**Subject: low media sideboard for our family apartments**

We furnish serviced apartments and need a long, low sideboard with doors. It stands against the living-room wall, carries the television and hides players, plates and linen. We expect to take 200 a year.

The top must be at least 1.6 m long so that the television doesn't overhang. Overall, stay within 2.05 m wide, 810 mm high and 520 mm deep, handles included. Empty, it may weigh 110 kg, as four people carry it upstairs. Open doors may reach 450 mm into the room. I want every door to open to a right angle, with all of them open at once, and gaps of no more than 3 mm when shut.

The television stands in the middle with a lamp at each end, 45 kg together. Each shelf takes 25 kg and should not droop more than 3 mm over the years. Our largest player is 440 wide, 340 deep and 180 mm high. Plugs of 60 by 30 mm must pass out at the back. A 40 kg child hanging on an open door must not pull the cabinet over; we may screw into the wall.

The rooms are heated, and the old floors are up to 4 mm out of flat. A mop head 45 mm high should reach under the front.

The outside is to match our walls. We supply the same blue grasscloth, paper-backed and 0.5 mm thick, and it has to survive a damp wipe. We like the character of an old lacquered chest on a shaped base.

We can pay 1,500 euros each. The maker is a small cabinet shop with no money for moulds or dies, and only one person there is good at hanging cloth.

---

**Four doors, two bays**

The room sets the doors. Two doors across this length would each be about 840 wide and swing some 800 into the room, against 450 allowed. Sliding doors would never uncover the whole inside at once. So I take four hinged doors, 419 wide, in two pairs. Open, they reach about 400 beyond the front.

The case is 1782 long with 44 thick ends. That leaves 1694 inside, and a 22 divider makes two bays of 836. The cloth counts in every fit: a door is cut to 419 by 545 and becomes 420 by 546 once wrapped. Five equal gaps across the front come to 2.6, and those above and below to 2.5.

Two shelves in each bay give three spaces of 164 to 177 at the middle setting, too low for the 180 player. Three support holes at 32 pitch let the lower shelf rise until 208 is clear beneath it. A third shelf with another such space would push the height past 810.

**Doors that meet back to back**

Concealed cup hinges suit a flush, wrapped front. Their two links carry the door forward as it turns, so a 2.6 gap is enough, and their springs hold it shut without a catch. The 35 cup sits 13 deep in an 18 door and leaves 5 of wood. Outer doors hang on the ends and open 95 degrees.

The two middle doors share the divider. Their plate screws enter it from both sides, 14 deep in 22, so I stagger the hinges by 16 to let the screws pass each other. At 90 degrees the two door faces stand about 27 apart, while two pulls of 18.5 at one height need 37. They would strike. I could show a wide post between these doors, but that breaks the even front. Instead the pulls differ in height, at some cost to that front: each door hung on the left has its pull 64 higher than its neighbours. A pull is 55 tall with its ring down, so only one 18.5 stands in the 27, and restrictors stop these doors at 90. Hand room is to be tried, and so is the stops' play: 0.7 degrees too far on each door uses up the 8.5 left.

At the free top corners a brass stop, 50 by 20 by 8, sets both doors of a pair flush.

**Sag decides the boards**

A shelf carries 245 N over about 822. In 18 plywood, 370 deep, with 8,000 N/mm² along the face grain, it bends 5FL³/384EI = 1.2 mm, or about 2.6 with its own weight and the 0.8 that EN 1995-1-1 adds for creep. MDF at 2,800 N/mm² would start at 3.5 and miss the 3 mm limit. So the shelves are plywood, with an oak lip over the plies. They stop 9 short of the back for cords.

Top and bottom are 25 veneered MDF, flat under the cloth and cheap. Making both 44 like the ends would add 2 × 1.782 × 0.45 × 0.019 m³ × 750 = 23 kg and break the weight limit. Ends and divider are plywood, because they take dowels in their edges and hinge screws in their faces. Each end is two 22 boards pressed together.

**A fifth foot**

With the television right over it, the divider may collect all of the top's 441 N, half of the shelves' 980 N and about 370 N of own weight: 1.3 kN in the middle of a base 1.74 m between glides. The two long rails, 44 by 48 beech, would bend 3 to 4 mm there even with the waist strips glued on. That is more than the gap round the doors. Deeper rails would spoil the mop clearance. Instead a cross waist, a cross rail and a short centre foot lead the load straight down to a bought M10 leveller rated at 250 kg. It sits 225 behind the front, out of sight, and sets 5 up or down. A rating of 150 kg would leave about 170 N for goods on the cabinet's floor, and a child on a middle door adds 392 N. With the child there, 250 kg still leaves about 760 N.

The corners stand on M8 glides that run out 5, as fixed ones would need packing on these floors. Their studs go 14.5 deep into the feet, through insert nuts 13 long, within the 20 of wood under the foot's curl. A child on an outer door puts 392 × 0.81 / 0.39 = 0.8 kN on the nearest glide, on top of about 0.3 kN from the loaded cabinet, so they are rated at 150 kg.

**Shaping a base that cloth can follow**

The old-chest character goes into the base: a waist set back 20, then an apron whose ends bulge and curl under as scroll feet. Carved feet would curve two ways, and paper-backed cloth cannot follow that without cuts. My outline curves one way only, so a flat strip smooths round it. Foot and side rail share the outline. The feet are routed from beech blocks, and the curl's 14 radius admits a 20 cutter. The side rails are shaped along the grain with a ball cutter. Neither needs a mould.

Top, ends, doors and apron each have their own flat-cut piece of cloth, with 15 turn-ins on most hidden edges. That eases the work, but 14 pieces a cabinet make 2,800 a year. Whether one person can hang them isn't shown; a first cabinet must be timed. Arrises are eased to 0.5 so that the fold doesn't crack. Clear lacquer goes on after wrapping and seals folds and seams.

**Pulls and the rest of the making**

Each pull is a brass ring, 50 across in 4.5 wire, hanging in a post. Cast posts would need patterns; at 800 a year I have them turned from bar, tapped M4 and cross-drilled. The rings are bent from wire and closed in the post. Panels are routed, and base strips are planed stock, sawn and drilled in jigs. Hinges, shelf supports, dowels, screws, insert nuts, glides and leveller are bought.

**Putting it together**

The centre foot goes onto the cross rail first, and each side rail is joined to its two feet and covered. The frame is then dowelled and glued together and blocked at its corners. Waist strips follow, then the rest of the base's cloth, lacquer, insert nuts set in glue, glides and leveller. The case is glued up between bottom and top, wrapped and lacquered, then screwed to the base from below. Doors get their cloth, pulls and hinges and are hung and adjusted. Shelves go in from behind, and the 6 mm back is screwed into its rebate last, which keeps the case square. The back already carries its two wall blocks, glued on.

**Against the brief**

- Top length: met, 1783.
- Overall size: met. Width is 1829 over the feet, height 730, and depth 470 from pulls to back.
- Weight: met, 97 kg at most.
- Reach of open doors: met, about 400.
- Right angle: met, by the outer doors at 95 degrees and the middle doors at 90, where the stops' play is to be tried. All four can stand open together.
- Gaps: met, 2.5 to 2.6, adjustable sideways at the hinges.
- 45 kg on top: missed over the years, by calculation. The sag is about 0.8 mm at first, and creep in MDF adds 2.25 times as much: 2.6, against 2.5 above the doors. The top must become plywood or gain a front rail before release; the creep is to be tested. The top has no front rail, so the whole 45 kg over the middle of one bay would bend it about 2.5 and the doors would rub.
- Shelves: met by calculation, about 2.6 mm with the load spread along the shelf; the creep is to be tested.
- Player: met on the cabinet's floor, with 208 of height and 425 of depth behind the doors.
- Plugs: met, by a 76 by 38 opening in each bay. They don't pass the 9 slot behind a shelf, so cords are laid before the shelf goes in.
- Child on a door: 392 N at 0.42 m gives 165 Nm. The empty cabinet resists about 140, and two wall screws 0.63 m up take the rest with about 40 N. Met for tipping once both are in the wall. Nobody can reach behind the cabinet to tighten a strap, so the screws are driven from inside, through an 18 block in each bay and the back. Their pull presses the blocks against the back; if its three nearest screws took it all, each would hold about 13 N. The 8.5 holes let an 8 drill and plug through. Two 6 x 100 screws with large washers, and plugs to suit the wall, are to come in the box; they aren't in the model yet. The hinges, and the leveller of a fully loaded cabinet, are to be tested under that load.
- Floor: met, ±5 in the middle and 5 of travel at the corners, against 4. Each corner is lifted a little while its glide is turned by hand.
- Mop: met, 54 under the apron. The centre foot blocks it some 200 in.
- Damp wipe: to be tested on lacquered samples.
- Heated rooms: not shown. Beech shrinks in dry air and the cloth crosses its joints, so the wood's moisture content must be set and a wrapped base tried.
- Volume: 200 a year suits routed and sawn parts without dies.
- Price: not costed; parts and hours must be added up against the 1,500 euros before release. MDF panels, stock thicknesses, turned posts and bought hinges serve it.

Two more trade-offs: the hinges have dampers, at a higher price, and a shelf has to be tilted to come out past the open doors. Undamped, the doors would snap shut on bare brass and could pinch a child's fingers.

design.py (build123d, millimetres) builds the pieces and their assembly, and ends with product, the parts list, where each made piece names the folder of its shop programs. Its other words: bodies: what moves as one, the first standing still; joins: how the copies of a body hold; joints: a tree, each at 0 in the pose drawn; stops: copies that meet at the end of a range; loops: pins that close a linkage; order: each copy with the way it comes from, and how far; show: about six seconds of the product at work; carries: the load of its use; yearly: how many are made in a year; spec: the ratings, loads, sizes and flows of such a product. Part 1 of 2:

FILE: design.py
"""Four-door sideboard in lacquered grasscloth, on a waisted base with scroll feet."""
import math

from build123d import *


# Covering; all wooden sizes lie under it. It is pasted on raw and damp; case, base and doors are lacquered once wrapped
CLOTH = 0.5  # thickness, and the radius to which the wood is sanded under a fold
TURN_IN = 15  # pasted round an edge, out of sight
STILE_SEAM = 2  # the butt seam on an end's front edge, below the top's arris
MITRE, RELIEF = 0.2, 3  # cuts between two turn-ins, and between a turn-in and a tail

# Base
BASE_W, DEPTH = 1828, 450
FOOT_W, FOOT_D, FOOT_H = 70, 58, 96
BULGE, SHOULDER_R, HEEL_R = 32, 20, 8
CURL_X, CURL_R, TOE_X, TOE_R = 15, 14, 13, 1
CROWN = 2  # flat on the bulge, from which the cloth turns under the side rail
RAIL_H = 48
RAIL_T = 44
CENTRE_FOOT, CENTRE_FOOT_H = 55, 26  # square, as wide as the cross rail
STUD_D, STUD_PITCH, STUD_L, LEVEL = 10, 1.5, 30, 5  # M10 leveller, and how far it sets up or down
PAD_D, PAD_RIM, PAD_H, SPANNER, LOCK_NUT_AF, LOCK_NUT_T = 30, 5, 14, 17, 16, 5  # its base, and an ISO 4035 nut
TEE_D, TEE_T, TEE_H, TEE_BARREL, TEE_HOLE, TEE_PCD = 38, 2, 13, 12, 12.5, 26  # M10 screw-on tee nut
BLOCK_L, BLOCK_T, BLOCK_R, BLOCK_SCREW_AT = 70, 25, 20, 56
GLIDE_D, GLIDE_T, GLIDE_STUD_D, GLIDE_PITCH, GLIDE_STUD_L = 24, 6, 8, 1.25, 15  # M8, drawn screwed right in; runs out by LEVEL
INSERT_D, INSERT_L, INSERT_HOLE = 11, 13, 16  # its nut, and the depth of the hole under the foot's curl
WAIST_H, WAIST_IN = 25, 20
STRIP_W = 60

# Case
CASE_W, BOARD, END_T, INNER_H = 1782, 25, 44, 552
DIVIDER_T, DOOR_ROOM = 22, 2.5  # thickness, and its lip behind the doors' backs
BACK_T, REBATE, BACK_PLAY = 6, 16, 0.5
CABLE_W, CABLE_H, CABLE_R, CABLE_Z = 76, 38, 5, 260
SHELF_T, SHELF_IN, LIP_EASE = 18, 55, 1.5  # the eased lip has a face of 15
LIP_W, SHELF_PLAY, CORD_ROOM = 10, 1, 9  # cords pass behind the shelves
PIN_LEVELS = (172, 354)
PIN_ROWS, PIN_PITCH, PIN_HOLE = (-133, 173), 32, 12  # three holes at each level
PIN_D, PIN_IN, PIN_W, PIN_OUT, PIN_H, PIN_T, PIN_UP = 5, 8, 12, 14, 14, 2, 4.5  # bought support with a ledge
STOP_L, STOP_T = 50, 8
STOP_W = 20
WALL_BLOCK, WALL_X, WALL_Z, WALL_HOLE = 60, 75, 480, 8.5  # square; an 8 drill and plug pass through it to the wall

# Doors and pulls
DOOR_W, DOOR_H, DOOR_T = 419, 545, 18
AJAR, SWING = 80, 95
RESTRICTED = 90  # the middle doors hang back to back: their hinges' restrictors stop them before a pull meets the other door
PULL_IN, PULL_Z = 38, {1: 54, -1: -10}  # from the free edge, and above the door's middle by hand: back to back, the pulls pass each other
RING_D, WIRE = 50, 4.5
RING_ARC, RING_BACK = 354, 13  # degrees of wire, and from plumb until it meets the door
ROSE_D, ROSE_T, NECK_D, BALL_D, BALL_Z, POST_R, EYE_D = 15, 3, 7, 12, 12.5, 1.8, 5.5
WEB_T, WEB_LAND = 2, 0.7  # between the eye's two sockets, at their rims and at the pilot
THREAD, THREAD_L, TAP_DRILL, TAP_DRILL_L = 4, 6.7, 3.3, 8  # M4
BOLT_L, BOLT_HEAD, BOLT_HEAD_H = 25, 8, 3.1  # ISO 7045
WASHER_D, WASHER_BORE, WASHER_T = 12, 4.3, 1  # ISO 7093
LOCK_OD, LOCK_S, LOCK_B = 7.6, 0.9, 1.5  # DIN 127 B

# 35 mm concealed hinge with 45 / 9.5 cup drilling and plate screws 32 apart
HINGE_Z = {1: (-184, 200), -1: (-200, 184)}  # by hand; staggered so that the screws pass each other in the divider
BORE_D, BORE_DEPTH, CUP_EDGE = 35, 13, 5.5
CUP_D, CUP_DEPTH, CUP_WALL, POCKET_L = 34.8, 12.5, 0.6, 32.6
CUP_SCREWS = [(9.5, 0, z) for z in (-22.5, 22.5)]
FLANGE_L, FLANGE_W, FLANGE_T, FLANGE_HOLE, HEAD_PROUD = 60, 13, 1.2, 4.2, 1.4
PLATE_SCREWS, PLATE_W, PLATE_L, PLATE_H = (-16, 16), 14, 38, 46
INSET_IN, INSET_T = 37, 5  # plate screws behind the door's back, and the plate's thickness
OVERLAY_IN, OVERLAY_T = 37, 2  # plate screws behind the divider's lip, and the plate's thickness
# Its two bowed links carry the door forward as it turns; the closing spring and the damper are left undrawn
LINK = ((4.5, 11), (-10.5, -2), 7)  # pin in the arm and pin in the cup, from the cup's middle, and the bow
STAY = ((15, 4.5), (-5.5, -7), 6)
LINK_W, LINK_T, LINK_PLAY, PIVOT_D, PIVOT_PLAY = 8, 3.2, 0.2, 2, 0.06
HEEL_X, HEEL_D = -17, 3  # where the link's heel lands on the cup's rim and stops the door
ARM_W, ARM_H, ARM_FLAT, ARM_FORK, ADJUSTERS, ADJUSTER_D = 12, 12, 26, 14, (6, 20), 6
ARM_NECK = [(2, 15), (2, 9), (11, 7), (13, 2), (17.5, 2), (17.5, 16)]

# Fixings
DOWEL_D, DOWEL_L, DOWEL_IN_BOARD, GLUE_ROOM = 8, 40, 16, 1
BACK_SCREW, HINGE_SCREW, WAIST_SCREW = (3, 25), (3.5, 16), (4, 45)
PILOT = {3: 2, 3.5: 2.5, 4: 2.8}
CASE_DOWELS = (-160, -64, 64, 160)
RAIL_DOWELS = (12, 36)  # above a rail's underside
SIDE_DOWELS = (18, 44)  # outward from a side rail's inner face
DOWN_IN, UP_IN = 12, 44  # rows of screws from a waist strip's outer edge
LONG_DOWN, LONG_UP = (-810, -270, 270, 810), (-700, -120, 120, 700)
SHORT_DOWN, SHORT_UP = (-100, 100), (-60, 60)
FOOT_SCREWS, STOP_SCREWS = [hole.position for hole in PolarLocations(TEE_PCD / 2, 3)], (-14, 14)
BACK_SCREW_IN, BACK_SCREW_X, BACK_SCREW_Z = 8, (-750, -450, -150, 150, 450, 750), (100, 452)

# Sizes that follow
SOLE_Z = GLIDE_T + CLOTH
RAIL_Z = SOLE_Z + FOOT_H - RAIL_H
WAIST_Z, TEE_Z = SOLE_Z + FOOT_H, RAIL_Z - CENTRE_FOOT_H
GLIDE_X = (TOE_X + FOOT_W - BULGE) / 2
FLOOR_Z = WAIST_Z + WAIST_H + BOARD
MIDDLE_Z, CEILING_Z = FLOOR_Z + INNER_H / 2, FLOOR_Z + INNER_H
FRONT, REAR = -DEPTH / 2, DEPTH / 2
BACK_Y, DOOR_Y = REAR - BACK_T, FRONT + DOOR_T
DIVIDER_Y, STOP_Y = DOOR_Y + DOOR_ROOM + LIP_W, DOOR_Y + CLOTH + STOP_W / 2
FOOT_Y, RAIL_Y = (DEPTH - FOOT_D) / 2, (DEPTH - RAIL_T) / 2
RAIL_L, SIDE_L, CROSS_L = BASE_W - 2 * FOOT_W, DEPTH - 2 * FOOT_D, DEPTH - 2 * RAIL_T
WAIST_W, WAIST_D = CASE_W - 2 * WAIST_IN, DEPTH - 2 * WAIST_IN
INNER_W = CASE_W - 2 * END_T
BAY_W, BAY_X = (INNER_W - DIVIDER_T) / 2, (INNER_W + DIVIDER_T) / 4
SHELF_L, SHELF_Y = BAY_W - 2 * SHELF_PLAY, FRONT + SHELF_IN + LIP_W
SHELF_D = BACK_Y - CORD_ROOM - SHELF_Y
GAP = (INNER_W - 2 * CLOTH - 4 * (DOOR_W + 2 * CLOTH)) / 5
PAIR_X = DOOR_W + 2 * CLOTH + GAP  # where two doors meet
CUP_IN = CUP_EDGE + BORE_D / 2
PULL_X = DOOR_W - CUP_IN - PULL_IN
INNER_CUP_X = GAP / 2 + CLOTH + CUP_IN
OUTER_CUP_X = 2 * PAIR_X - INNER_CUP_X
END_PLATE_Y, DIVIDER_PLATE_Y = DOOR_Y + INSET_IN, DOOR_Y + DOOR_ROOM + OVERLAY_IN
RING_R = (RING_D - WIRE) / 2
RING_DROP = RING_R - 0.25  # its curve lifts it where it lies on the eye's two mouths
DOWEL_HOLE = DOWEL_L / 2 + GLUE_ROOM
BACK_HOLES = [(x, 0, z) for x in BACK_SCREW_X for z in (-BACK_SCREW_IN, INNER_H + BACK_SCREW_IN)]
BACK_HOLES += [(s * (INNER_W / 2 + BACK_SCREW_IN), 0, z) for s in (-1, 0, 1) for z in BACK_SCREW_Z]

X, Y, Z = Vector(1, 0, 0), Vector(0, 1, 0), Vector(0, 0, 1)
SIDES = (-1, 1)
STANDING = (Align.CENTER, Align.CENTER, Align.MIN)


def facing(way, points):
    """Places at the points, with their z axis that way."""
    return [Plane(point, z_dir=way).location for point in points]


def holes(face, points, d, depth):
    with Locations(facing(face, points)):
        Hole(d / 2, depth)


def pilots(face, points, screw, through):
    d, length = screw
    holes(face, points, PILOT[d], length - through + 1)


def countersunk(face, points, screw):
    d, length = screw
    with Locations(facing(face, points)):
        CounterSinkHole((d + 0.5) / 2, d, length, 90)


# ---- Base

def scroll():
    """Outline of a foot, outward from its joint with the long rail."""
    under = FOOT_H - RAIL_H
    toe = under - 2 * CURL_R
    with BuildSketch() as outline:
        with BuildLine():
            Polyline((FOOT_W - BULGE, FOOT_H), (0, FOOT_H), (0, under), (CURL_X, under))
            CenterArc((CURL_X, under - CURL_R), CURL_R, -90, 180)
            FilletPolyline((CURL_X, toe), (TOE_X, toe), (TOE_X, 0), (FOOT_W - BULGE, 0), radius=TOE_R)
            crown = Line((FOOT_W, (FOOT_H - CROWN) / 2), (FOOT_W, (FOOT_H + CROWN) / 2))
            TangentArc(crown @ 0, (FOOT_W - BULGE, 0), tangent=-Y)
            TangentArc(crown @ 1, (FOOT_W - BULGE, FOOT_H), tangent=Y)
        make_face()
        for z, radius in ((FOOT_H, SHOULDER_R), (0, HEEL_R)):
            fillet(vertices().sort_by_distance((FOOT_W - BULGE, z))[0], radius)
    return outline.sketch


def make_foot(hand):
    with BuildPart() as foot:
        with BuildSketch(Plane.XZ):
            add(scroll())
        extrude(amount=FOOT_D / 2, both=True)
        holes(-X, [(0, hand * (RAIL_T - FOOT_D) / 2, FOOT_H - RAIL_H + z) for z in RAIL_DOWELS], DOWEL_D, DOWEL_HOLE)
        holes(hand * Y, [(x, hand * FOOT_D / 2, FOOT_H - RAIL_H / 2) for x in SIDE_DOWELS], DOWEL_D, DOWEL_HOLE)
        holes(-Z, [(GLIDE_X, 0, 0)], INSERT_D, INSERT_HOLE)
    return foot.part


def make_right_foot():
    return make_foot(1)


def make_left_foot():
    return make_foot(-1)


def make_side_rail():
    with BuildPart() as rail:
        with BuildSketch(Plane.XZ):
            with Locations((0, RAIL_H - FOOT_H)):
                add(scroll())
            split(bisect_by=Plane.ZX)
        extrude(amount=SIDE_L / 2, both=True)
        fillet(edges().filter_by(Axis.Y).sort_by_distance((FOOT_W, 0, 0))[0], CLOTH)
        for s in SIDES:
            holes(s * Y, [(x, s * SIDE_L / 2, RAIL_H / 2) for x in SIDE_DOWELS], DOWEL_D, DOWEL_HOLE)
        pilots(Z, [((WAIST_W - RAIL_L) / 2 - DOWN_IN, y, RAIL_H) for y in SHORT_DOWN], WAIST_SCREW, WAIST_H)
        pilots(-X, [(0, s * (CROSS_L / 2 - BLOCK_SCREW_AT), RAIL_H / 2) for s in SIDES], WAIST_SCREW, BLOCK_T)
    return rail.part


def make_long_rail():
    with BuildPart() as rail:
        Box(RAIL_L, RAIL_T, RAIL_H, align=STANDING)
        fillet(edges().filter_by(Axis.X), CLOTH)
        for face, reach in ((X, RAIL_L / 2), (-X, RAIL_L / 2), (Y, RAIL_T / 2)):
            holes(face, [face * reach + Z * z for z in RAIL_DOWELS], DOWEL_D, DOWEL_HOLE)
        pilots(Z, [(x, WAIST_IN + DOWN_IN - RAIL_T / 2, RAIL_H) for x in LONG_DOWN], WAIST_SCREW, WAIST_H)
        pilots(Y, [(s * (RAIL_L / 2 - BLOCK_SCREW_AT), RAIL_T / 2, RAIL_H / 2) for s in SIDES], WAIST_SCREW, BLOCK_T)
    return rail.part


def make_cross_rail():
    with BuildPart() as rail:
        Box(CENTRE_FOOT, CROSS_L, RAIL_H, align=STANDING)
        for s in SIDES:
            holes(s * Y, [(0, s * CROSS_L / 2, z) for z in RAIL_DOWELS], DOWEL_D, DOWEL_HOLE)
        pilots(Z, [(0, y, RAIL_H) for y in SHORT_DOWN], WAIST_SCREW, WAIST_H)
        pilots(-Z, FOOT_SCREWS, WAIST_SCREW, TEE_T + CENTRE_FOOT_H)
    return rail.part


def make_centre_foot():
    with BuildPart() as foot:
        Box(CENTRE_FOOT, CENTRE_FOOT, CENTRE_FOOT_H, align=STANDING)
        Hole(TEE_HOLE / 2)
        holes(-Z, FOOT_SCREWS, WAIST_SCREW[0] + 0.5, CENTRE_FOOT_H)
    return foot.part


def make_corner_block():
    with BuildPart() as block:
        with BuildSketch():
            Rectangle(BLOCK_L, BLOCK_T, align=Align.MIN)
            Rectangle(BLOCK_T, BLOCK_L, align=Align.MIN)
            fillet(vertices().sort_by_distance((BLOCK_T, BLOCK_T))[0], BLOCK_R)
        extrude(amount=BOARD / 2, both=True)
        countersunk(X, [(BLOCK_T, BLOCK_SCREW_AT, 0)], WAIST_SCREW)
        countersunk(Y, [(BLOCK_SCREW_AT, BLOCK_T, 0)], WAIST_SCREW)
    return block.part


def make_waist(length, down, up):
    """A strip that is screwed down to the apron and up into the case; its outer edge lies on y = 0."""
    with BuildPart() as strip:
        Box(length, STRIP_W, WAIST_H, align=(Align.CENTER, Align.MIN, Align.MIN))
        fillet(edges().filter_by(Axis.Z).group_by(Axis.Y)[0], CLOTH)
        countersunk(Z, [(x, DOWN_IN, WAIST_H) for x in down], WAIST_SCREW)
        countersunk(-Z, [(x, UP_IN, 0) for x in up], WAIST_SCREW)
    return strip.part


def make_long_waist():
    return make_waist(WAIST_W, LONG_DOWN, LONG_UP)


def make_short_waist():
    return make_waist(WAIST_D - 2 * STRIP_W, SHORT_DOWN, SHORT_UP)


def make_cross_waist():  # carries the divider's load straight down to the cross rail
    with BuildPart() as strip:
        Box(STRIP_W, WAIST_D - 2 * STRIP_W, WAIST_H, align=STANDING)
        countersunk(Z, [(0, y, WAIST_H) for y in SHORT_DOWN], WAIST_SCREW)
    return strip.part


# ---- Case

def deck():
    """What top and bottom share; the inner face lies on z = 0."""
    with BuildPart() as board:
        Box(CASE_W, DEPTH, BOARD, align=(Align.CENTER, Align.CENTER, Align.MAX))
        fillet(edges() - edges().group_by(Axis.Z)[-1].sort_by(Axis.Y)[1:], CLOTH)
        with BuildSketch(), Locations((0, REAR)):  # stopped rebate for the back
            SlotCenterToCenter(INNER_W + 2 * REBATE, 2 * BACK_T)
        extrude(amount=-REBATE, mode=Mode.SUBTRACT)
        seats = [(s * (INNER_W + END_T) / 2, y, 0) for s in (-1, 0, 1) for y in CASE_DOWELS]
        holes(Z, seats, DOWEL_D, DOWEL_IN_BOARD + GLUE_ROOM)
        pilots(Y, [(x, BACK_Y, -BACK_SCREW_IN) for x in BACK_SCREW_X], BACK_SCREW, BACK_T)
    return board.part


def make_top():
    with BuildPart() as top:
        add(deck())
        pilots(Z, [(s * PAIR_X + x, STOP_Y, 0) for s in SIDES for x in STOP_SCREWS], BACK_SCREW, STOP_T)
    return top.part


def make_bottom():
    with BuildPart() as bottom:
        add(deck())
        pilots(-Z, [(p.position.X, p.position.Y, -BOARD) for p in UP_SCREWS], WAIST_SCREW, WAIST_H)
    return bottom.part


def plate_holes(hand, x, y):
    return [(x, y, INNER_H / 2 + z + dz) for z in HINGE_Z[hand] for dz in PLATE_SCREWS]


def bore_upright(face, middle, pin_depth):
    """Shelf pin rows in the face on x = 0, and dowel holes in both edges."""
    rows = [(0, y, z + k * PIN_PITCH) for y in PIN_ROWS for z in PIN_LEVELS for k in (-1, 0, 1)]
    holes(face, rows, PIN_D, pin_depth)
    for edge, z in ((-Z, 0), (Z, INNER_H)):
        holes(edge, [(middle, y, z) for y in CASE_DOWELS], DOWEL_D, DOWEL_L - DOWEL_IN_BOARD + GLUE_ROOM)


def make_end(side):
    # Two 22 boards pressed together into one blank
    with BuildPart() as end:
        with Locations((side * END_T / 2, 0)):
            Box(END_T, DEPTH, INNER_H, align=STANDING)
        fillet(edges().filter_by(Axis.Z), CLOTH)
        with Locations((0, REAR)):
            Box(2 * REBATE, 2 * BACK_T, INNER_H, align=STANDING, mode=Mode.SUBTRACT)
        bore_upright(-side * X, side * END_T / 2, PIN_HOLE)
        pilots(-side * X, plate_holes(-side, 0, END_PLATE_Y), HINGE_SCREW, INSET_T)
        pilots(Y, [(side * BACK_SCREW_IN, BACK_Y, z) for z in BACK_SCREW_Z], BACK_SCREW, BACK_T)
    return end.part


def make_left_end():
    return make_end(-1)


def make_right_end():
    return make_end(1)


def make_divider():
    with BuildPart() as divider:
        with Locations((0, DIVIDER_Y)):
            Box(DIVIDER_T, BACK_Y - DIVIDER_Y, INNER_H, align=Align.MIN)
        bore_upright(-X, DIVIDER_T / 2, DIVIDER_T)
        for hand, x in ((-1, 0), (1, DIVIDER_T)):
            pilots(hand * X, plate_holes(hand, x, DIVIDER_PLATE_Y), HINGE_SCREW, OVERLAY_T)
        pilots(Y, [(DIVIDER_T / 2, BACK_Y, z) for z in BACK_SCREW_Z], BACK_SCREW, BACK_T)
    return divider.part


def make_back():
    lap = REBATE - BACK_PLAY
    with BuildPart() as back:
        with BuildSketch(Plane.XZ):
            with Locations((0, INNER_H / 2)):
                Rectangle(INNER_W + 2 * lap, INNER_H + 2 * lap)
            with Locations([(s * BAY_X, CABLE_Z) for s in SIDES]):
                RectangleRounded(CABLE_W, CABLE_H, CABLE_R, mode=Mode.SUBTRACT)
        extrude(amount=BACK_T)
        countersunk(Y, BACK_HOLES, BACK_SCREW)
        holes(Y, [(s * WALL_X, 0, WALL_Z) for s in SIDES], WALL_HOLE, BACK_T)
    return back.part


def make_wall_block():
    """Spreads the pull of a wall screw over the back; glued on inside."""
    with BuildPart() as block:
        Box(WALL_BLOCK, SHELF_T, WALL_BLOCK, align=(Align.CENTER, Align.MAX, Align.CENTER))
        holes(Y, [(0, 0, 0)], WALL_HOLE, SHELF_T)
    return block.part


def make_shelf():
    with BuildPart() as shelf:
        Box(SHELF_L, SHELF_D, SHELF_T, align=(Align.CENTER, Align.MIN, Align.MIN))
    return shelf.part


def make_lip(length, board):
    """Hides the plies of a board's front edge."""
    with BuildPart() as lip:
        Box(length, LIP_W, board, align=(Align.CENTER, Align.MAX, Align.MIN))
        chamfer(edges().filter_by(Axis.X).group_by(Axis.Y)[0], LIP_EASE)
    return lip.part


def make_shelf_lip():
    return make_lip(SHELF_L, SHELF_T)


def make_divider_lip():
    return make_lip(INNER_H, DIVIDER_T)


def make_door_stop():
    with BuildPart() as stop:
        Box(STOP_L, STOP_W, STOP_T, align=STANDING)
        countersunk(Z, [(x, 0, STOP_T) for x in STOP_SCREWS], BACK_SCREW)
    return stop.part


# ---- Doors and pulls

def make_door(hand):
    """The origin lies on the back face, in line with the cups and at the door's mid-height; hand 1 hangs on the left."""
    with BuildPart() as door:
        with Locations((hand * (DOOR_W / 2 - CUP_IN), -DOOR_T / 2)):
            Box(DOOR_W, DOOR_T, DOOR_H)
        fillet(edges(), CLOTH)
        holes(Y, [(0, 0, z) for z in HINGE_Z[hand]], BORE_D, BORE_DEPTH)
        pilots(Y, [(hand * x, y, z + dz) for z in HINGE_Z[hand] for x, y, dz in CUP_SCREWS], HINGE_SCREW, FLANGE_T + HEAD_PROUD)
        holes(Y, [(hand * PULL_X, 0, PULL_Z[hand])], THREAD + 0.5, DOOR_T)
    return door.part


def make_left_door():
    return make_door(1)


def make_right_door():
    return make_door(-1)


def make_pull_post():
    with BuildPart() as post:
        with BuildSketch(Plane.XZ):
            Rectangle(ROSE_D / 2, ROSE_T, align=Align.MIN)
            Rectangle(NECK_D / 2, BALL_Z, align=Align.MIN)
            with Locations((0, BALL_Z)):
                Circle(BALL_D / 2)
            split(bisect_by=Plane.YZ)
            fillet([v for v in vertices() if v.X > 1 and 1 < v.Y < BALL_Z - 1], POST_R)
        revolve()
        holes(-Z, [(0, 0, 0)], THREAD, THREAD_L)
        holes(-Z, [(0, 0, 0)], TAP_DRILL, TAP_DRILL_L)
        with BuildSketch(Plane.XY.offset(BALL_Z)):  # the web keeps the ring's ends from wandering out of the eye
            Polygon((0, 0), (BALL_D, 0), (BALL_D, EYE_D / 2), (WEB_T / 2, EYE_D / 2), (WEB_LAND / 2, TAP_DRILL / 2), (0, TAP_DRILL / 2), align=None)
            mirror(about=Plane.YZ)
        revolve(axis=Axis((0, 0, BALL_Z), X), mode=Mode.SUBTRACT)
    return post.part

def make_pull_ring():
    """Its ends lie on +x, curled into the post's sockets."""
    with BuildPart() as ring:
        with BuildSketch(Plane.XZ.rotated((0, 0, (360 - RING_ARC) / 2))), Locations((RING_R, 0)):
            Circle(WIRE / 2)
        revolve(revolution_arc=RING_ARC)
    return ring.part


# ---- Grasscloth

def fold(plane, corners, width):
    """Adds a band of cloth that runs anticlockwise round these corners of the wood."""
    with BuildSketch(plane) as section:
        with BuildLine():
            FilletPolyline(*corners, radius=CLOTH)
            offset(amount=CLOTH, side=Side.RIGHT)
        make_face()
    extrude(section.sketch, width / 2, both=True)


def mitre(face, corner, way):
    """Parts two turn-ins that meet at a corner of the wood."""
    with BuildSketch(Plane(corner, x_dir=way, z_dir=face)) as cut:
        Rectangle(3 * TURN_IN, MITRE)
    extrude(cut.sketch, CLOTH, mode=Mode.SUBTRACT)


def make_top_cloth():
    """Turned down on all four sides; on the ends its seams run with the fibres."""
    x = CASE_W / 2
    with BuildPart() as cloth:
        fold(Plane.XZ, [(x, -TURN_IN), (x, 0), (-x, 0), (-x, -TURN_IN)], DEPTH - 2 * CLOTH)
        fold(Plane.YZ, [(REAR, -STILE_SEAM), (REAR, 0), (FRONT, 0), (FRONT, -STILE_SEAM)], CASE_W - 2 * CLOTH)
        fold(Plane.YZ, [(REAR, REBATE - BOARD), (REAR, 0), (FRONT, 0), (FRONT, -BOARD), (FRONT + TURN_IN, -BOARD)], INNER_W)
    return cloth.part

def make_bottom_cloth():
    with BuildPart() as cloth:
        fold(Plane.YZ, [(TURN_IN, 0), (0, 0), (0, -BOARD), (WAIST_IN - CLOTH, -BOARD)], INNER_W)
    return cloth.part


def make_right_end_cloth():
    """Butts against the top's cloth, and is turned under the case and into the opening."""
    z = INNER_H / 2 + BOARD
    with BuildPart() as cloth:
        fold(Plane.XY, [(CLOTH, FRONT), (END_T, FRONT), (END_T, REAR), (REBATE, REAR)], 2 * (z - CLOTH))
        fold(Plane.XY, [(0, FRONT + TURN_IN), (0, FRONT), (END_T / 2, FRONT)], INNER_H - 2 * CLOTH)
        fold(Plane.XZ, [(END_T - TURN_IN, -z), (END_T, -z), (END_T, 0)], DEPTH - 2 * CLOTH)
        fold(Plane.YZ.offset(END_T / 2), [(FRONT, 0), (FRONT, -z), (FRONT + TURN_IN, -z)], END_T - 2 * CLOTH)
        mitre(-Z, (END_T, FRONT, -z), Y - X)
        split(bisect_by=Plane.XY.offset(z - STILE_SEAM), keep=Keep.BOTTOM)
        with Locations((END_T, 0, z)):
            Box(END_T, DEPTH - 2 * CLOTH, 2 * TURN_IN, mode=Mode.SUBTRACT)
    return cloth.part


def make_left_end_cloth():
    return mirror(make_right_end_cloth(), Plane.YZ)


def make_door_cloth(hand):
    """Wraps the face, edges and corners, and is turned in on the back, clear of the hinge cups."""
    with BuildPart() as cloth:
        for plane, x, along in ((Plane.XY, DOOR_W / 2, DOOR_H), (Plane.ZY, DOOR_H / 2, DOOR_W)):
            fold(plane, [(TURN_IN - x, DOOR_T), (-x, DOOR_T), (-x, 0), (x, 0), (x, DOOR_T), (x - TURN_IN, DOOR_T)], along - 2 * CLOTH)
        for s in SIDES:
            x, z = s * DOOR_W / 2, s * DOOR_H / 2
            fold(Plane.XZ.offset(-DOOR_T / 2), [(x / 2, -z), (x, -z), (x, z), (x / 2, z)], DOOR_T - 2 * CLOTH)
            for up in SIDES:
                mitre(Y, (x, DOOR_T, up * DOOR_H / 2), (s, 0, up))
        holes(Y, [(hand * (CUP_IN - DOOR_W / 2), DOOR_T + CLOTH, z) for z in HINGE_Z[hand]], BORE_D + 3 * FLANGE_T, CLOTH)
        holes(Y, [(hand * (DOOR_W / 2 - PULL_IN), 0, PULL_Z[hand])], THREAD + 0.5, CLOTH)
    return cloth.part


def make_left_door_cloth():
    return make_door_cloth(1)


def make_right_door_cloth():
    return make_door_cloth(-1)


def make_waist_cloth():
    x = WAIST_W / 2
    with BuildPart() as cloth:
        fold(Plane.XY, [(-x, WAIST_D / 2), (-x, 0), (x, 0), (x, WAIST_D / 2)], WAIST_H)
    return cloth.part


def make_apron_cloth():
    """Covers a long rail and the faces of its two feet."""
    under = FOOT_H - RAIL_H
    with BuildPart() as cloth:
        with BuildSketch(Plane.XZ), Locations((RAIL_L / 2, 0)):
            add(scroll())
        extrude(amount=CLOTH, dir=-Y)
        mirror(about=Plane.YZ)
        fold(Plane.YZ, [(WAIST_IN - CLOTH, FOOT_H), (0, FOOT_H), (0, under), (TURN_IN, under)], RAIL_L)
    return cloth.part


def make_scroll_cloth():
    """Covers a side rail's bulge and is turned under it; two tails run on under the feet and round their curls."""
    under = FOOT_H - RAIL_H
    with BuildPart() as cloth:
        with BuildSketch(Plane.XZ):
            add(scroll())
            offset(amount=CLOTH)
            add(scroll(), mode=Mode.SUBTRACT)
            split(bisect_by=Plane.YZ)
        extrude(amount=DEPTH / 2 + CLOTH, both=True)
        Box(3 * FOOT_W, SIDE_L, 2 * (under + CLOTH), mode=Mode.SUBTRACT)  # between the feet
        fold(Plane.XZ, [(FOOT_W - TURN_IN, under), (FOOT_W, under), (FOOT_W, (FOOT_H + CROWN) / 2)], SIDE_L - 2 * RELIEF)
        holes(-Z, [(GLIDE_X, s * FOOT_Y, -CLOTH) for s in SIDES], INSERT_D + 1, CLOTH)
        with Locations((-RAIL_L / 2, 0, FOOT_H)):  # round the waist
            Box(WAIST_W + 2 * CLOTH, WAIST_D + 2 * CLOTH, WAIST_H, mode=Mode.SUBTRACT)
    return cloth.part


# ---- Bought parts

def linkage(angle):
    """For a door that hangs on the left and stands so far open: how door, link and stay have moved from shut."""
    (a, b), (c, d) = ((Vector(arm), Vector(cup)) for arm, cup, _ in (LINK, STAY))
    across = (d - b).rotate(Axis.Z, -angle)
    link, stay, span = b - a, d - c, c - a - across
    lean = math.acos((link.dot(link) + span.dot(span) - stay.dot(stay)) / (2 * link.length * span.length))
    pin = a + span.normalized().rotate(Axis.Z, -math.degrees(lean)) * link.length
    return (Location(pin, -angle) * Pos(-b), Location(a, link.get_signed_angle(pin - a, Z)) * Pos(-a),
            Location(c, stay.get_signed_angle(pin + across - c, Z)) * Pos(-c))


def make_hinge_cup():
    """Shut, in the coordinates of a door that hangs on the left."""
    with BuildPart() as cup:
        with BuildSketch(Plane.XZ):
            Circle(CUP_D / 2 + FLANGE_T)
            with Locations((CUP_SCREWS[0][0], 0)):
                SlotOverall(FLANGE_L, FLANGE_W, rotation=90)
        extrude(amount=-FLANGE_T)
        with BuildSketch(Plane.XZ):
            Circle(CUP_D / 2)
        extrude(amount=CUP_DEPTH)
        Box(POCKET_L, 2 * (CUP_DEPTH - CUP_WALL), LINK_W + LINK_PLAY, mode=Mode.SUBTRACT)
        holes(Y, CUP_SCREWS, FLANGE_HOLE, FLANGE_T)
        with Locations(LINK[1], STAY[1]):
            Cylinder(PIVOT_D / 2, ARM_W)
    return cup.part


def make_hinge_link(arm_pin, cup_pin, bow, stop=None):
    """Shut; with a heel, if it is to stop the door at that angle."""
    with BuildPart() as link:
        with BuildSketch():
            with BuildLine():
                middle = SagittaArc(arm_pin, cup_pin, bow)
            SlotArc(middle, LINK_T)
            if stop:
                door, swung, _ = linkage(stop)
                with Locations(swung.inverse() * door * Pos(HEEL_X, FLANGE_T + HEEL_D / 2)):
                    Circle(HEEL_D / 2)
            with Locations(arm_pin, cup_pin):
                Circle((PIVOT_D + PIVOT_PLAY) / 2, mode=Mode.SUBTRACT)
        extrude(amount=LINK_W / 2, both=True)
    return link.part


def make_hinge_arm(crank, plate_y, plate_t):
    """Arm and plate; the panel that carries them lies crank beside the cup's middle."""
    seat, tail = plate_t - crank, plate_y + PLATE_L / 2
    with BuildPart() as arm:
        with BuildSketch(Plane.YZ.offset(-crank)), Locations((plate_y, 0)):
            SlotOverall(PLATE_H, PLATE_W, rotation=90)
            Rectangle(PLATE_L, PLATE_W)
        extrude(amount=plate_t)
        countersunk(X, [(seat, plate_y, z) for z in PLATE_SCREWS], HINGE_SCREW)
        with BuildSketch():
            Polygon(*ARM_NECK, (seat + ARM_H, tail - ARM_FLAT), (seat + ARM_H, tail), (seat, tail), (seat, tail - PLATE_L), align=None)
        extrude(amount=ARM_W / 2, both=True)
        Box(2 * CUP_D, 2 * ARM_FORK, LINK_W + LINK_PLAY, mode=Mode.SUBTRACT)
        with Locations(LINK[0], STAY[0]):
            Cylinder(PIVOT_D / 2, ARM_W)
        with Locations(facing(X, [(seat + ARM_H, tail - y, 0) for y in ADJUSTERS])):  # screws for depth and side
            Cylinder(ADJUSTER_D / 2, ADJUSTER_D / 2)
    return arm.part


def recess(z, d):
    with Locations((0, 0, z)):
        for turn in (0, 90):
            Box(d, d / 5, d / 2, rotation=(0, 0, turn), mode=Mode.SUBTRACT)


def make_wood_screw(d, length):
    with BuildPart() as screw:
        with BuildSketch(Plane.XZ):
            Polygon((0, 0), (0, -length), (0.04 * d, -length), (d / 2, 1.2 * d - length), (d / 2, -d / 2), (d, 0), align=None)
        revolve()
        recess(0, d)
    return screw.part


def make_pull_screw():
    with BuildPart() as screw:
        Cylinder(BOLT_HEAD / 2, BOLT_HEAD_H, align=STANDING)
        fillet(edges().sort_by(Axis.Z)[-1], BOLT_HEAD_H / 2)
        Cylinder(THREAD / 2, BOLT_L, align=(Align.CENTER, Align.CENTER, Align.MAX))
        recess(BOLT_HEAD_H, THREAD)
    return screw.part


def make_washer():
    with BuildPart() as washer:
        Cylinder(WASHER_D / 2, WASHER_T, align=STANDING)
        Hole(WASHER_BORE / 2)
    return washer.part


def make_lock_washer():
    with BuildPart() as washer:
        Cylinder(LOCK_OD / 2, LOCK_S, align=STANDING)
        Cylinder(LOCK_OD / 2 - LOCK_B, 3 * LOCK_S, mode=Mode.SUBTRACT)
        with Locations(Location((LOCK_OD / 2, 0, LOCK_S / 2), (30, 0, 0))):  # the slanting split
            Box(LOCK_OD / 2, 0.12 * LOCK_B + 0.1, 4 * LOCK_S, mode=Mode.SUBTRACT)
    return washer.part


def make_dowel():  # its glue flutes are left undrawn
    with BuildPart() as dowel:
        Cylinder(DOWEL_D / 2, DOWEL_L)
        chamfer(edges().filter_by(GeomType.CIRCLE), 1)
    return dowel.part


def make_shelf_pin():
    with BuildPart() as support:
        with BuildSketch(Plane.YZ):  # the plate against the side and the ledge under the shelf
            Polygon((PIN_UP, 0), (PIN_UP, PIN_OUT), (PIN_UP - PIN_T, PIN_OUT), (PIN_UP - PIN_T, PIN_T), (PIN_UP - PIN_H, PIN_T), (PIN_UP - PIN_H, 0), align=None)
        extrude(amount=PIN_W / 2, both=True)
        fillet(edges().filter_by(Axis.Y).group_by(Axis.Z)[-1], PIN_W / 4)
        fillet(edges().filter_by(Axis.Z).group_by(Axis.Y)[0], PIN_W / 4)
        with BuildSketch(Plane.YZ):  # the rib under the ledge
            Polygon((PIN_UP - PIN_T, PIN_T), (PIN_UP - PIN_T, 0.9 * PIN_OUT), (PIN_UP - 0.9 * PIN_H, PIN_T), align=None)
        extrude(amount=PIN_T / 2, both=True)
        with Locations((0, 0, -PIN_IN)):
            Cylinder(PIN_D / 2, PIN_IN + PIN_T / 2, align=STANDING)
        chamfer(edges().filter_by(GeomType.CIRCLE).group_by(Axis.Z)[0], 0.1 * PIN_D)
    return support.part


def make_glide():
    with BuildPart() as glide:
        Cylinder(GLIDE_D / 2, GLIDE_T, align=STANDING)
        fillet(edges().sort_by(Axis.Z)[0], GLIDE_T / 4)
        Cylinder(GLIDE_STUD_D / 2, GLIDE_T + GLIDE_STUD_L, align=STANDING)
    return glide.part


def make_insert_nut():  # its outer thread is left undrawn
    with BuildPart() as nut:
        Cylinder(INSERT_D / 2, INSERT_L, align=STANDING)
        Hole(GLIDE_STUD_D / 2)
    return nut.part


def make_tee_nut():
    """Its flange bears on z = 0, under the wood."""
    with BuildPart() as nut:
        with Locations((0, 0, -TEE_T)):
            Cylinder(TEE_D / 2, TEE_T, align=STANDING)
            Cylinder(TEE_BARREL / 2, TEE_H, align=STANDING)
        Hole(STUD_D / 2)
        countersunk(-Z, [(x, y, -TEE_T) for x, y, _ in FOOT_SCREWS], WAIST_SCREW)
    return nut.part


def make_leveller():
    with BuildPart() as leveller:
        Cylinder(PAD_D / 2, PAD_RIM, align=STANDING)
        fillet(edges().filter_by(GeomType.CIRCLE), PAD_RIM / 5)
        with BuildSketch():
            RegularPolygon(SPANNER / 2, 6, major_radius=False)
        extrude(amount=PAD_H)
        Cylinder(STUD_D / 2, PAD_H + STUD_L, align=STANDING)
    return leveller.part


def make_lock_nut():
    with BuildPart() as nut:
        with BuildSketch():
            RegularPolygon(LOCK_NUT_AF / 2, 6, major_radius=False)
            Circle(STUD_D / 2, mode=Mode.SUBTRACT)
        extrude(amount=LOCK_NUT_T)
    return nut.part


# ---- Places

def twice(*places):
    """The base repeats after half a turn: first its front and right side, then its rear and left side."""
    return [Rot(0, 0, turn) * place for turn in (0, 180) for place in places]


def within(frames, places):
    return [frame * place for frame in frames for place in places]


def copies(piece, places):
    return [place * piece for place in places]


LONG_WAISTS = twice(Pos(0, -WAIST_D / 2, WAIST_Z))
SHORT_WAISTS = twice(Location((WAIST_W / 2, 0, WAIST_Z), 90))
GLIDES = twice(*[Pos(RAIL_L / 2 + GLIDE_X, s * FOOT_Y) for s in SIDES])
DOWN_SCREWS = within(LONG_WAISTS, [Pos(x, DOWN_IN, WAIST_H) for x in LONG_DOWN])
DOWN_SCREWS += within(SHORT_WAISTS, [Pos(x, DOWN_IN, WAIST_H) for x in SHORT_DOWN])
DOWN_SCREWS += [Pos(0, y, WAIST_Z + WAIST_H) for y in SHORT_DOWN]
UP_SCREWS = within(LONG_WAISTS, facing(-Z, [(x, UP_IN, 0) for x in LONG_UP]))
UP_SCREWS += within(SHORT_WAISTS, facing(-Z, [(x, UP_IN, 0) for x in SHORT_UP]))

# From left to right: copy, its cloth, the cups' x, hand, and how far it stands open
DOORS = [("Left door-1", "Left door cloth-1", -OUTER_CUP_X, 1, 0), ("Right door-1", "Right door cloth-1", -INNER_CUP_X, -1, AJAR),
         ("Left door-2", "Left door cloth-2", INNER_CUP_X, 1, 0), ("Right door-2", "Right door cloth-2", OUTER_CUP_X, -1, 0)]
HANDS = [door[3] for door in DOORS]
SHUT = [Pos(x, DOOR_Y, MIDDLE_Z) for _, _, x, _, _ in DOORS]
FLIP = {hand: Rot(0, 90 - 90 * hand, 0) for hand in SIDES}
HUNG, LINKS, STAYS = zip(*[[shut * FLIP[hand] * move * FLIP[hand] for move in linkage(angle)]
                           for shut, (*_, hand, angle) in zip(SHUT, DOORS)])
PULLS = [door * Pos(hand * PULL_X, 0, PULL_Z[hand]) for door, hand in zip(HUNG, HANDS)]
EYES = within(PULLS, [Pos(0, -DOOR_T - CLOTH - BALL_Z)])
OUTER, INNER = (0, 3), (1, 2)


def hinges(frames, doors):
    return [frames[k] * Pos(0, 0, z) * FLIP[HANDS[k]] for k in doors for z in HINGE_Z[HANDS[k]]]


if __name__ == "__main__":
    dowel, hinge_cup, hinge_stay = make_dowel(), make_hinge_cup(), make_hinge_link(*STAY)
    back_screw, hinge_screw, waist_screw = (make_wood_screw(*size) for size in (BACK_SCREW, HINGE_SCREW, WAIST_SCREW))
    inset_arm = make_hinge_arm(INNER_W / 2 - OUTER_CUP_X, INSET_IN, INSET_T)
    overlay_arm = make_hinge_arm(INNER_CUP_X - DIVIDER_T / 2, DOOR_ROOM + OVERLAY_IN, OVERLAY_T)
    walls = [(-INNER_W / 2, END_PLATE_Y, INSET_T), (-DIVIDER_T / 2, DIVIDER_PLATE_Y, OVERLAY_T),
             (DIVIDER_T / 2, DIVIDER_PLATE_Y, OVERLAY_T), (INNER_W / 2, END_PLATE_Y, INSET_T)]
    pins, plate_screws = [], []
    for (x, plate_y, plate_t), hand in zip(walls, HANDS):
        pins += [Plane((x, y, FLOOR_Z + z), hand * Y, hand * X).location for z in PIN_LEVELS for y in PIN_ROWS]
        plate_screws += within([Pos(0, 0, FLOOR_Z)], facing(hand * X, plate_holes(hand, x + hand * plate_t, plate_y)))
    cup_screws = within(hinges(HUNG, range(4)), facing(Y, [(x, FLANGE_T + HEAD_PROUD, z) for x, _, z in CUP_SCREWS]))
    blocks = twice(*[Location((RAIL_L / 2, s * CROSS_L / 2, RAIL_Z + RAIL_H / 2), turn) for s, turn in zip(SIDES, (90, 180))])
    block_screws = within(blocks, facing(X, [(BLOCK_T, BLOCK_SCREW_AT, 0)]) + facing(Y, [(BLOCK_SCREW_AT, BLOCK_T, 0)]))
    case_dowels = [Pos(s * (INNER_W + END_T) / 2, y, MIDDLE_Z + up * (INNER_H / 2 + DOWEL_IN_BOARD - DOWEL_L / 2))
                   for up in SIDES for s in (-1, 0, 1) for y in CASE_DOWELS]
    shelves = [Pos(s * BAY_X, SHELF_Y, FLOOR_Z + z + PIN_UP) for s in SIDES for z in PIN_LEVELS]
    stops = [Location((s * PAIR_X, STOP_Y, CEILING_Z), (0, 180, 0)) for s in SIDES]
    fronts = [door * Pos(hand * (DOOR_W / 2 - CUP_IN), -DOOR_T) for door, hand in zip(HUNG, HANDS)]
    assembly = Compound(children=[
        Pos(0, 0, RAIL_Z) * make_cross_rail(),  # Cross rail-1
        Pos(0, 0, TEE_Z) * make_centre_foot(),  # Centre foot-1
        *copies(waist_screw, facing(-Z, [(x, y, TEE_Z - TEE_T) for x, y, _ in FOOT_SCREWS])),  # Foot screw
        Pos(0, 0, TEE_Z) * make_tee_nut(),  # Tee nut-1
        Location() * make_leveller(),  # Leveller-1
        Pos(0, 0, TEE_Z - TEE_T - LOCK_NUT_T) * make_lock_nut(),  # Lock nut-1
        *copies(make_long_rail(), twice(Pos(0, -RAIL_Y, RAIL_Z))),  # Long rail
        *copies(make_side_rail(), twice(Pos(RAIL_L / 2, 0, RAIL_Z))),  # Side rail
        *copies(make_right_foot(), twice(Pos(RAIL_L / 2, -FOOT_Y, SOLE_Z))),  # Right foot
        *copies(make_left_foot(), twice(Pos(RAIL_L / 2, FOOT_Y, SOLE_Z))),  # Left foot
        *copies(dowel, twice(*[Pos(0, -CROSS_L / 2, RAIL_Z + z) * Rot(90) for z in RAIL_DOWELS])),  # Cross dowel
        *copies(dowel, twice(*facing(X, [(RAIL_L / 2, s * RAIL_Y, RAIL_Z + z) for s in SIDES for z in RAIL_DOWELS]))),  # Rail dowel
        *copies(dowel, twice(*facing(Y, [(RAIL_L / 2 + x, s * SIDE_L / 2, RAIL_Z + RAIL_H / 2) for s in SIDES for x in SIDE_DOWELS]))),  # Side dowel
        *copies(make_corner_block(), blocks),  # Corner block
        *copies(waist_screw, block_screws),  # Block screw
        *copies(make_long_waist(), LONG_WAISTS),  # Long waist
        *copies(make_short_waist(), SHORT_WAISTS),  # Short waist
        Pos(0, 0, WAIST_Z) * make_cross_waist(),  # Cross waist-1
        *copies(waist_screw, DOWN_SCREWS),  # Waist screw
        *copies(waist_screw, UP_SCREWS),  # Case screw
        *copies(make_apron_cloth(), twice(Pos(0, FRONT, SOLE_Z))),  # Apron cloth
        *copies(make_scroll_cloth(), twice(Pos(RAIL_L / 2, 0, SOLE_Z))),  # Scroll cloth
        *copies(make_waist_cloth(), within(LONG_WAISTS, [Pos(0, 0, WAIST_H / 2)])),  # Waist cloth
        *copies(make_insert_nut(), within(GLIDES, [Pos(0, 0, SOLE_Z)])),  # Insert nut
        *copies(make_glide(), GLIDES),  # Glide
        Pos(0, 0, FLOOR_Z) * make_bottom(),  # Bottom-1
        Pos(-INNER_W / 2, 0, FLOOR_Z) * make_left_end(),  # Left end-1
        Pos(INNER_W / 2, 0, FLOOR_Z) * make_right_end(),  # Right end-1
        Pos(-DIVIDER_T / 2, 0, FLOOR_Z) * make_divider(),  # Divider-1
        Location((-DIVIDER_T / 2, DIVIDER_Y, MIDDLE_Z), (0, 90, 0)) * make_divider_lip(),  # Divider lip-1

        Location((0, 0, CEILING_Z), (0, 180, 0)) * make_top(),  # Top-1
        *copies(dowel, case_dowels),  # Case dowel
        Pos(0, 0, CEILING_Z + BOARD) * make_top_cloth(),  # Top cloth-1
        Pos(0, FRONT, FLOOR_Z) * make_bottom_cloth(),  # Bottom cloth-1
        Pos(-INNER_W / 2, 0, MIDDLE_Z) * make_left_end_cloth(),  # Left end cloth-1
        Pos(INNER_W / 2, 0, MIDDLE_Z) * make_right_end_cloth(),  # Right end cloth-1
        Pos(0, REAR, FLOOR_Z) * make_back(),  # Back-1

        *copies(back_screw, within([Pos(0, REAR, FLOOR_Z)], facing(Y, BACK_HOLES))),  # Back screw
        *copies(make_wall_block(), [Pos(s * WALL_X, BACK_Y, FLOOR_Z + WALL_Z) for s in SIDES]),  # Wall block
        *copies(make_shelf_pin(), pins),  # Shelf pin
        *copies(make_shelf(), shelves),  # Shelf
        *copies(make_shelf_lip(), shelves),  # Shelf lip
        *copies(make_door_stop(), stops),  # Door stop
        *copies(back_screw, within(stops, [Pos(x, 0, STOP_T) for x in STOP_SCREWS])),  # Stop screw
        *copies(make_left_door(), HUNG[0::2]),  # Left door
        *copies(make_right_door(), HUNG[1::2]),  # Right door
        *copies(make_left_door_cloth(), fronts[0::2]),  # Left door cloth
        *copies(make_right_door_cloth(), fronts[1::2]),  # Right door cloth
        *copies(hinge_cup, hinges(HUNG, OUTER)),  # Outer hinge cup
        *copies(hinge_cup, hinges(HUNG, INNER)),  # Inner hinge cup
        *copies(inset_arm, hinges(SHUT, OUTER)),  # Outer hinge arm
        *copies(overlay_arm, hinges(SHUT, INNER)),  # Inner hinge arm
        *copies(make_hinge_link(*LINK, SWING), hinges(LINKS, OUTER)),  # Outer hinge link
        *copies(make_hinge_link(*LINK, RESTRICTED), hinges(LINKS, INNER)),  # Inner hinge link
        *copies(hinge_stay, hinges(STAYS, OUTER)),  # Outer hinge stay
        *copies(hinge_stay, hinges(STAYS, INNER)),  # Inner hinge stay
        *copies(hinge_screw, cup_screws),  # Cup screw
        *copies(hinge_screw, plate_screws),  # Plate screw
        *copies(make_pull_post(), within(PULLS, [Location((0, -DOOR_T - CLOTH, 0), (90, 0, 0))])),  # Pull post
        *copies(make_pull_ring(), within(EYES, [Location((0, 0, -RING_DROP), (90, 0, 90))])),  # Pull ring
        *copies(make_washer(), within(PULLS, [Rot(-90, 0, 0)])),  # Washer
        *copies(make_lock_washer(), within(PULLS, [Location((0, WASHER_T, 0), (-90, 0, 0))])),  # Lock washer
        *copies(make_pull_screw(), within(PULLS, [Location((0, WASHER_T + LOCK_S, 0), (-90, 0, 0))])),  # Pull screw
    ])


# ---- What holds, what moves, and the order of assembly

def named(piece, count, batch=0):
    """Names of count copies; batch 1 is the next count, and so on."""
    return [f"{piece}-{batch * count + n + 1}" for n in range(count)]


def put(names, way, travel=60):
    return {"put": [names] if isinstance(names, str) else names, "from": list(way), "travel": travel}


def join(these, those, how="glue"):
    joins.extend([a, b, how] for a in these for b in those)


def joint(name, on, place, axis, kind="hinge", **more):
    return {"name": name, "type": kind, "on": on, "moves": name, "at": list(place.position), "axis": list(axis), **more}


def opened(k, angle):
    """A door turns on its link, which swings the other way: the joint's value when door k stands open so far."""
    now, drawn = (a + linkage(a)[1].orientation.Z for a in (angle, DOORS[k][-1]))
    return round(now - drawn, 2)


joins, joints, loops, door_stops, bodies = [], [], [], [], {"case": []}

order = [{"put": ["Cross rail-1"]}, put("Centre foot-1", -Z), put("Tee nut-1", -Z), put(named("Foot screw", 3), -Z)]
for k, out in enumerate((-Y, Y)):
    rail, dowels = named("Long rail", 1, k), named("Cross dowel", 2, k)
    join(rail + dowels, ["Cross rail-1"])
    join(dowels, rail)
    order += [put(dowels, out), put(rail, out)]
for k, s in enumerate((1, -1)):
    side, cloth = named("Side rail", 1, k), named("Scroll cloth", 1, k)
    steps = [{"put": side}]
    for j, (piece, out) in enumerate((("Right foot", -s * Y), ("Left foot", s * Y))):
        corner, foot, rail = 2 * k + j, named(piece, 1, k), named("Long rail", 1, (k + j) % 2)
        join(named("Side dowel", 2, corner), foot + side)
        join(named("Rail dowel", 2, corner), foot + rail)
        join(foot + named("Corner block", 1, corner), rail + side)
        join(cloth + named("Apron cloth", 1, (k + j) % 2) + named("Insert nut", 1, corner), foot)
        steps += [put(named("Side dowel", 2, corner), out), put(foot, out)]
    join(cloth, side)
    order += [{"group": f"base end {k + 1}", "steps": [*steps, put(cloth, -Y, DEPTH + 10)]},
              put(named("Rail dowel", 4, k), s * X), put(f"@base end {k + 1}", s * X)]
order += [put(named("Corner block", 4), Z), *map(put, named("Block screw", 8), (Y, -X, -X, -Y, -Y, X, X, Y)),
          put(named("Long waist", 2), Z), put(named("Short waist", 2), Z), put("Cross waist-1", Z),
          put(named("Waist screw", len(DOWN_SCREWS)), Z)]
for k, out in enumerate((-Y, Y)):
    join(named("Apron cloth", 1, k) + named("Long waist", 1, k), named("Long rail", 1, k))
    join(named("Short waist", 1, k), named("Side rail", 1, k))
    join(named("Waist cloth", 1, k), named("Long waist", 1, k) + named("Short waist", 2))
    order += [put(named("Apron cloth", 1, k), out), put(named("Waist cloth", 1, k), out, DEPTH)]
join(["Centre foot-1", "Cross waist-1"], ["Cross rail-1"])
order += [put(named("Insert nut", 4), -Z), put(named("Glide", 4), -Z),
          {"group": "leveller", "steps": [{"put": ["Leveller-1"]}, put("Lock nut-1", Z)]}, put("@leveller", -Z)]

# With the cabinet in its place, the leveller is run down to the floor and locked, by a spanner under the apron
TURNS = 360 * LEVEL / STUD_PITCH
THREADED = {"kind": "screw", "pitch": STUD_PITCH, "holds_by": ["Lock nut-1", "Tee nut-1"]}
bodies |= {"leveller": ["Leveller-1"], "lock nut": ["Lock nut-1"]}
joints += [joint("leveller", "case", Location(), Z, range=[-TURNS, TURNS], after={"lock nut": -TURNS}, **THREADED),
           joint("lock nut", "leveller", Location(), Z, range=[-TURNS, 0], **THREADED)]
for n, place in enumerate(GLIDES, 1):  # run out by hand, with the corner lifted
    bodies |= {f"glide {n}": [f"Glide-{n}"]}
    joints += [joint(f"glide {n}", "case", place, Z, kind="screw", pitch=GLIDE_PITCH, range=[-360 * LEVEL / GLIDE_PITCH, 0],
                     holds_by=[f"Glide-{n}", f"Insert nut-{n}"])]

uprights, decks = ["Left end-1", "Divider-1", "Right end-1"], ["Bottom-1", "Top-1"]
join(uprights, decks)
join(["Divider lip-1"], ["Divider-1"])
for k in range(6):
    join(named("Case dowel", 4, k), [uprights[k % 3], decks[k // 3]])
for cloth, board in zip(["Bottom cloth-1", "Top cloth-1", "Left end cloth-1", "Right end cloth-1"], decks + uprights[::2]):
    join([cloth], [board])
order += [{"group": "carcass", "steps": [
              {"put": ["Bottom-1"]}, put(named("Case dowel", 12), Z), put(uprights, Z), put("Divider lip-1", -Y),
              put(named("Case dowel", 12, 1), Z), put("Top-1", Z),
              put("Left end cloth-1", -X), put("Right end cloth-1", X), put("Bottom cloth-1", -Y), put("Top cloth-1", Z),
              put(named("Door stop", 2), -Y), put(named("Stop screw", 4), -Z)]},
          put("@carcass", Z), put(named("Case screw", len(UP_SCREWS)), -Z, 100)]

for k, (door, cloth, _, hand, _) in enumerate(DOORS):
    n, kind, inward = k + 1, "Outer" if k in OUTER else "Inner", HUNG[k].y_axis.direction
    cups, arms, links, stays = (named(f"{kind} hinge {part}", 2, k // 2) for part in ("cup", "arm", "link", "stay"))
    shut, wide = opened(k, 0), opened(k, SWING if k in OUTER else RESTRICTED)
    link_arm, link_cup = (LINKS[k] * FLIP[hand] * Pos(pin) for pin in LINK[:2])
    stay_arm, stay_cup = (STAYS[k] * FLIP[hand] * Pos(pin) for pin in STAY[:2])
    post, ring, washer, lock, screw = (f"{piece}-{n}" for piece in ("Pull post", "Pull ring", "Washer", "Lock washer", "Pull screw"))
    join([cloth], [door])
    bodies |= {f"door {n}": [door, cloth, post, washer, lock, screw, *cups, *named("Cup screw", 4, k)], f"ring {n}": [ring],
               f"link {n}": links, f"stay {n}": stays}
    joints += [joint(f"link {n}", "case", link_arm, hand * Z), joint(f"stay {n}", "case", stay_arm, hand * Z),
               joint(f"door {n}", f"link {n}", link_cup, -hand * Z, range=[shut, wide], holds_by=[links[0], cups[0]]),
               joint(f"ring {n}", f"door {n}", EYES[k], -EYES[k].x_axis.direction, range=[-RING_BACK, 180 + RING_BACK], holds_by="hand")]
    loops += [{"between": [f"stay {n}", f"door {n}"], "at": list(stay_cup.position), "axis": list(Z)}]
    door_stops += [{"joint": f"door {n}", "at": shut, "between": [cloth, f"Door stop-{k // 2 + 1}"]},
                   {"joint": f"door {n}", "at": wide, "between": [cups[0], links[0]]}]
    order += [{"group": f"pull {n}", "steps": [{"put": [post]}, put(ring, -inward)]},
              {"group": f"fitted door {n}", "steps": [
                  {"put": [door]}, put(cloth, -inward), put(f"@pull {n}", -inward), put(washer, inward), put(lock, inward), put(screw, inward),
                  *[put(list(unit), inward) for unit in zip(cups, arms, links, stays)], put(named("Cup screw", 4, k), inward)]},
              {"put": [f"@fitted door {n}"], "path": [[hand, 0, 0], [0, -150, 0]]}, put(named("Plate screw", 4, k), hand * X)]

order += [put(named("Shelf pin", 4, k), hand * X) for k, hand in enumerate(HANDS)]  # pushed in by hand
for k, pair in enumerate((0, 1, 4, 5)):
    shelf, lip = named("Shelf", 1, k), named("Shelf lip", 1, k)
    join(lip, shelf)
    join(shelf, named("Shelf pin", 2, pair) + named("Shelf pin", 2, pair + 2), "rests")
    order += [{"group": f"shelf {k + 1}", "steps": [{"put": shelf}, put(lip, -Y)]},
              {"put": [f"@shelf {k + 1}"], "path": [[0, 0, PIN_D], [0, DEPTH, 0]]}]
join(named("Wall block", 2), ["Back-1"])
order += [{"group": "fitted back", "steps": [{"put": ["Back-1"]}, put(named("Wall block", 2), -Y)]},
          put("@fitted back", Y), put(named("Back screw", len(BACK_HOLES)), Y)]


def made(material, finish, *names, **more):
    return {name: {"folder": name.lower().replace(" ", "_"), "material": material, "finish": finish, **more} for name in names}


def bought(what, *names, **more):
    return {name: {"bought": what, **more} for name in names}


INSET = "concealed cup hinge 35 mm, 45/9.5 drilling, inset, self-closing with damper, 95 deg"
OVERLAY = "concealed cup hinge 35 mm, 45/9.5 drilling, half overlay, self-closing with damper, 95 deg, with 90 deg restrictor"
GRASSCLOTH, PRIMED, STAINED = "#4e5e76 fabric", "#4e5e76 paint", "#402d24 walnut"
PLATED = {"material": "mild steel", "finish": "nickel-plated steel"}

product = {
    "name": "Four-door grasscloth sideboard",
    "yearly": 200,
    "pieces": {
        **made("MDF", STAINED, "Top", "Bottom", "Left door", "Right door"),
        **made("plywood", STAINED, "Left end", "Right end", "Divider", "Back", "Shelf", "Wall block"),
        **made("oak", "#8f7054 oak", "Shelf lip"),
        **made("oak", STAINED, "Divider lip"),
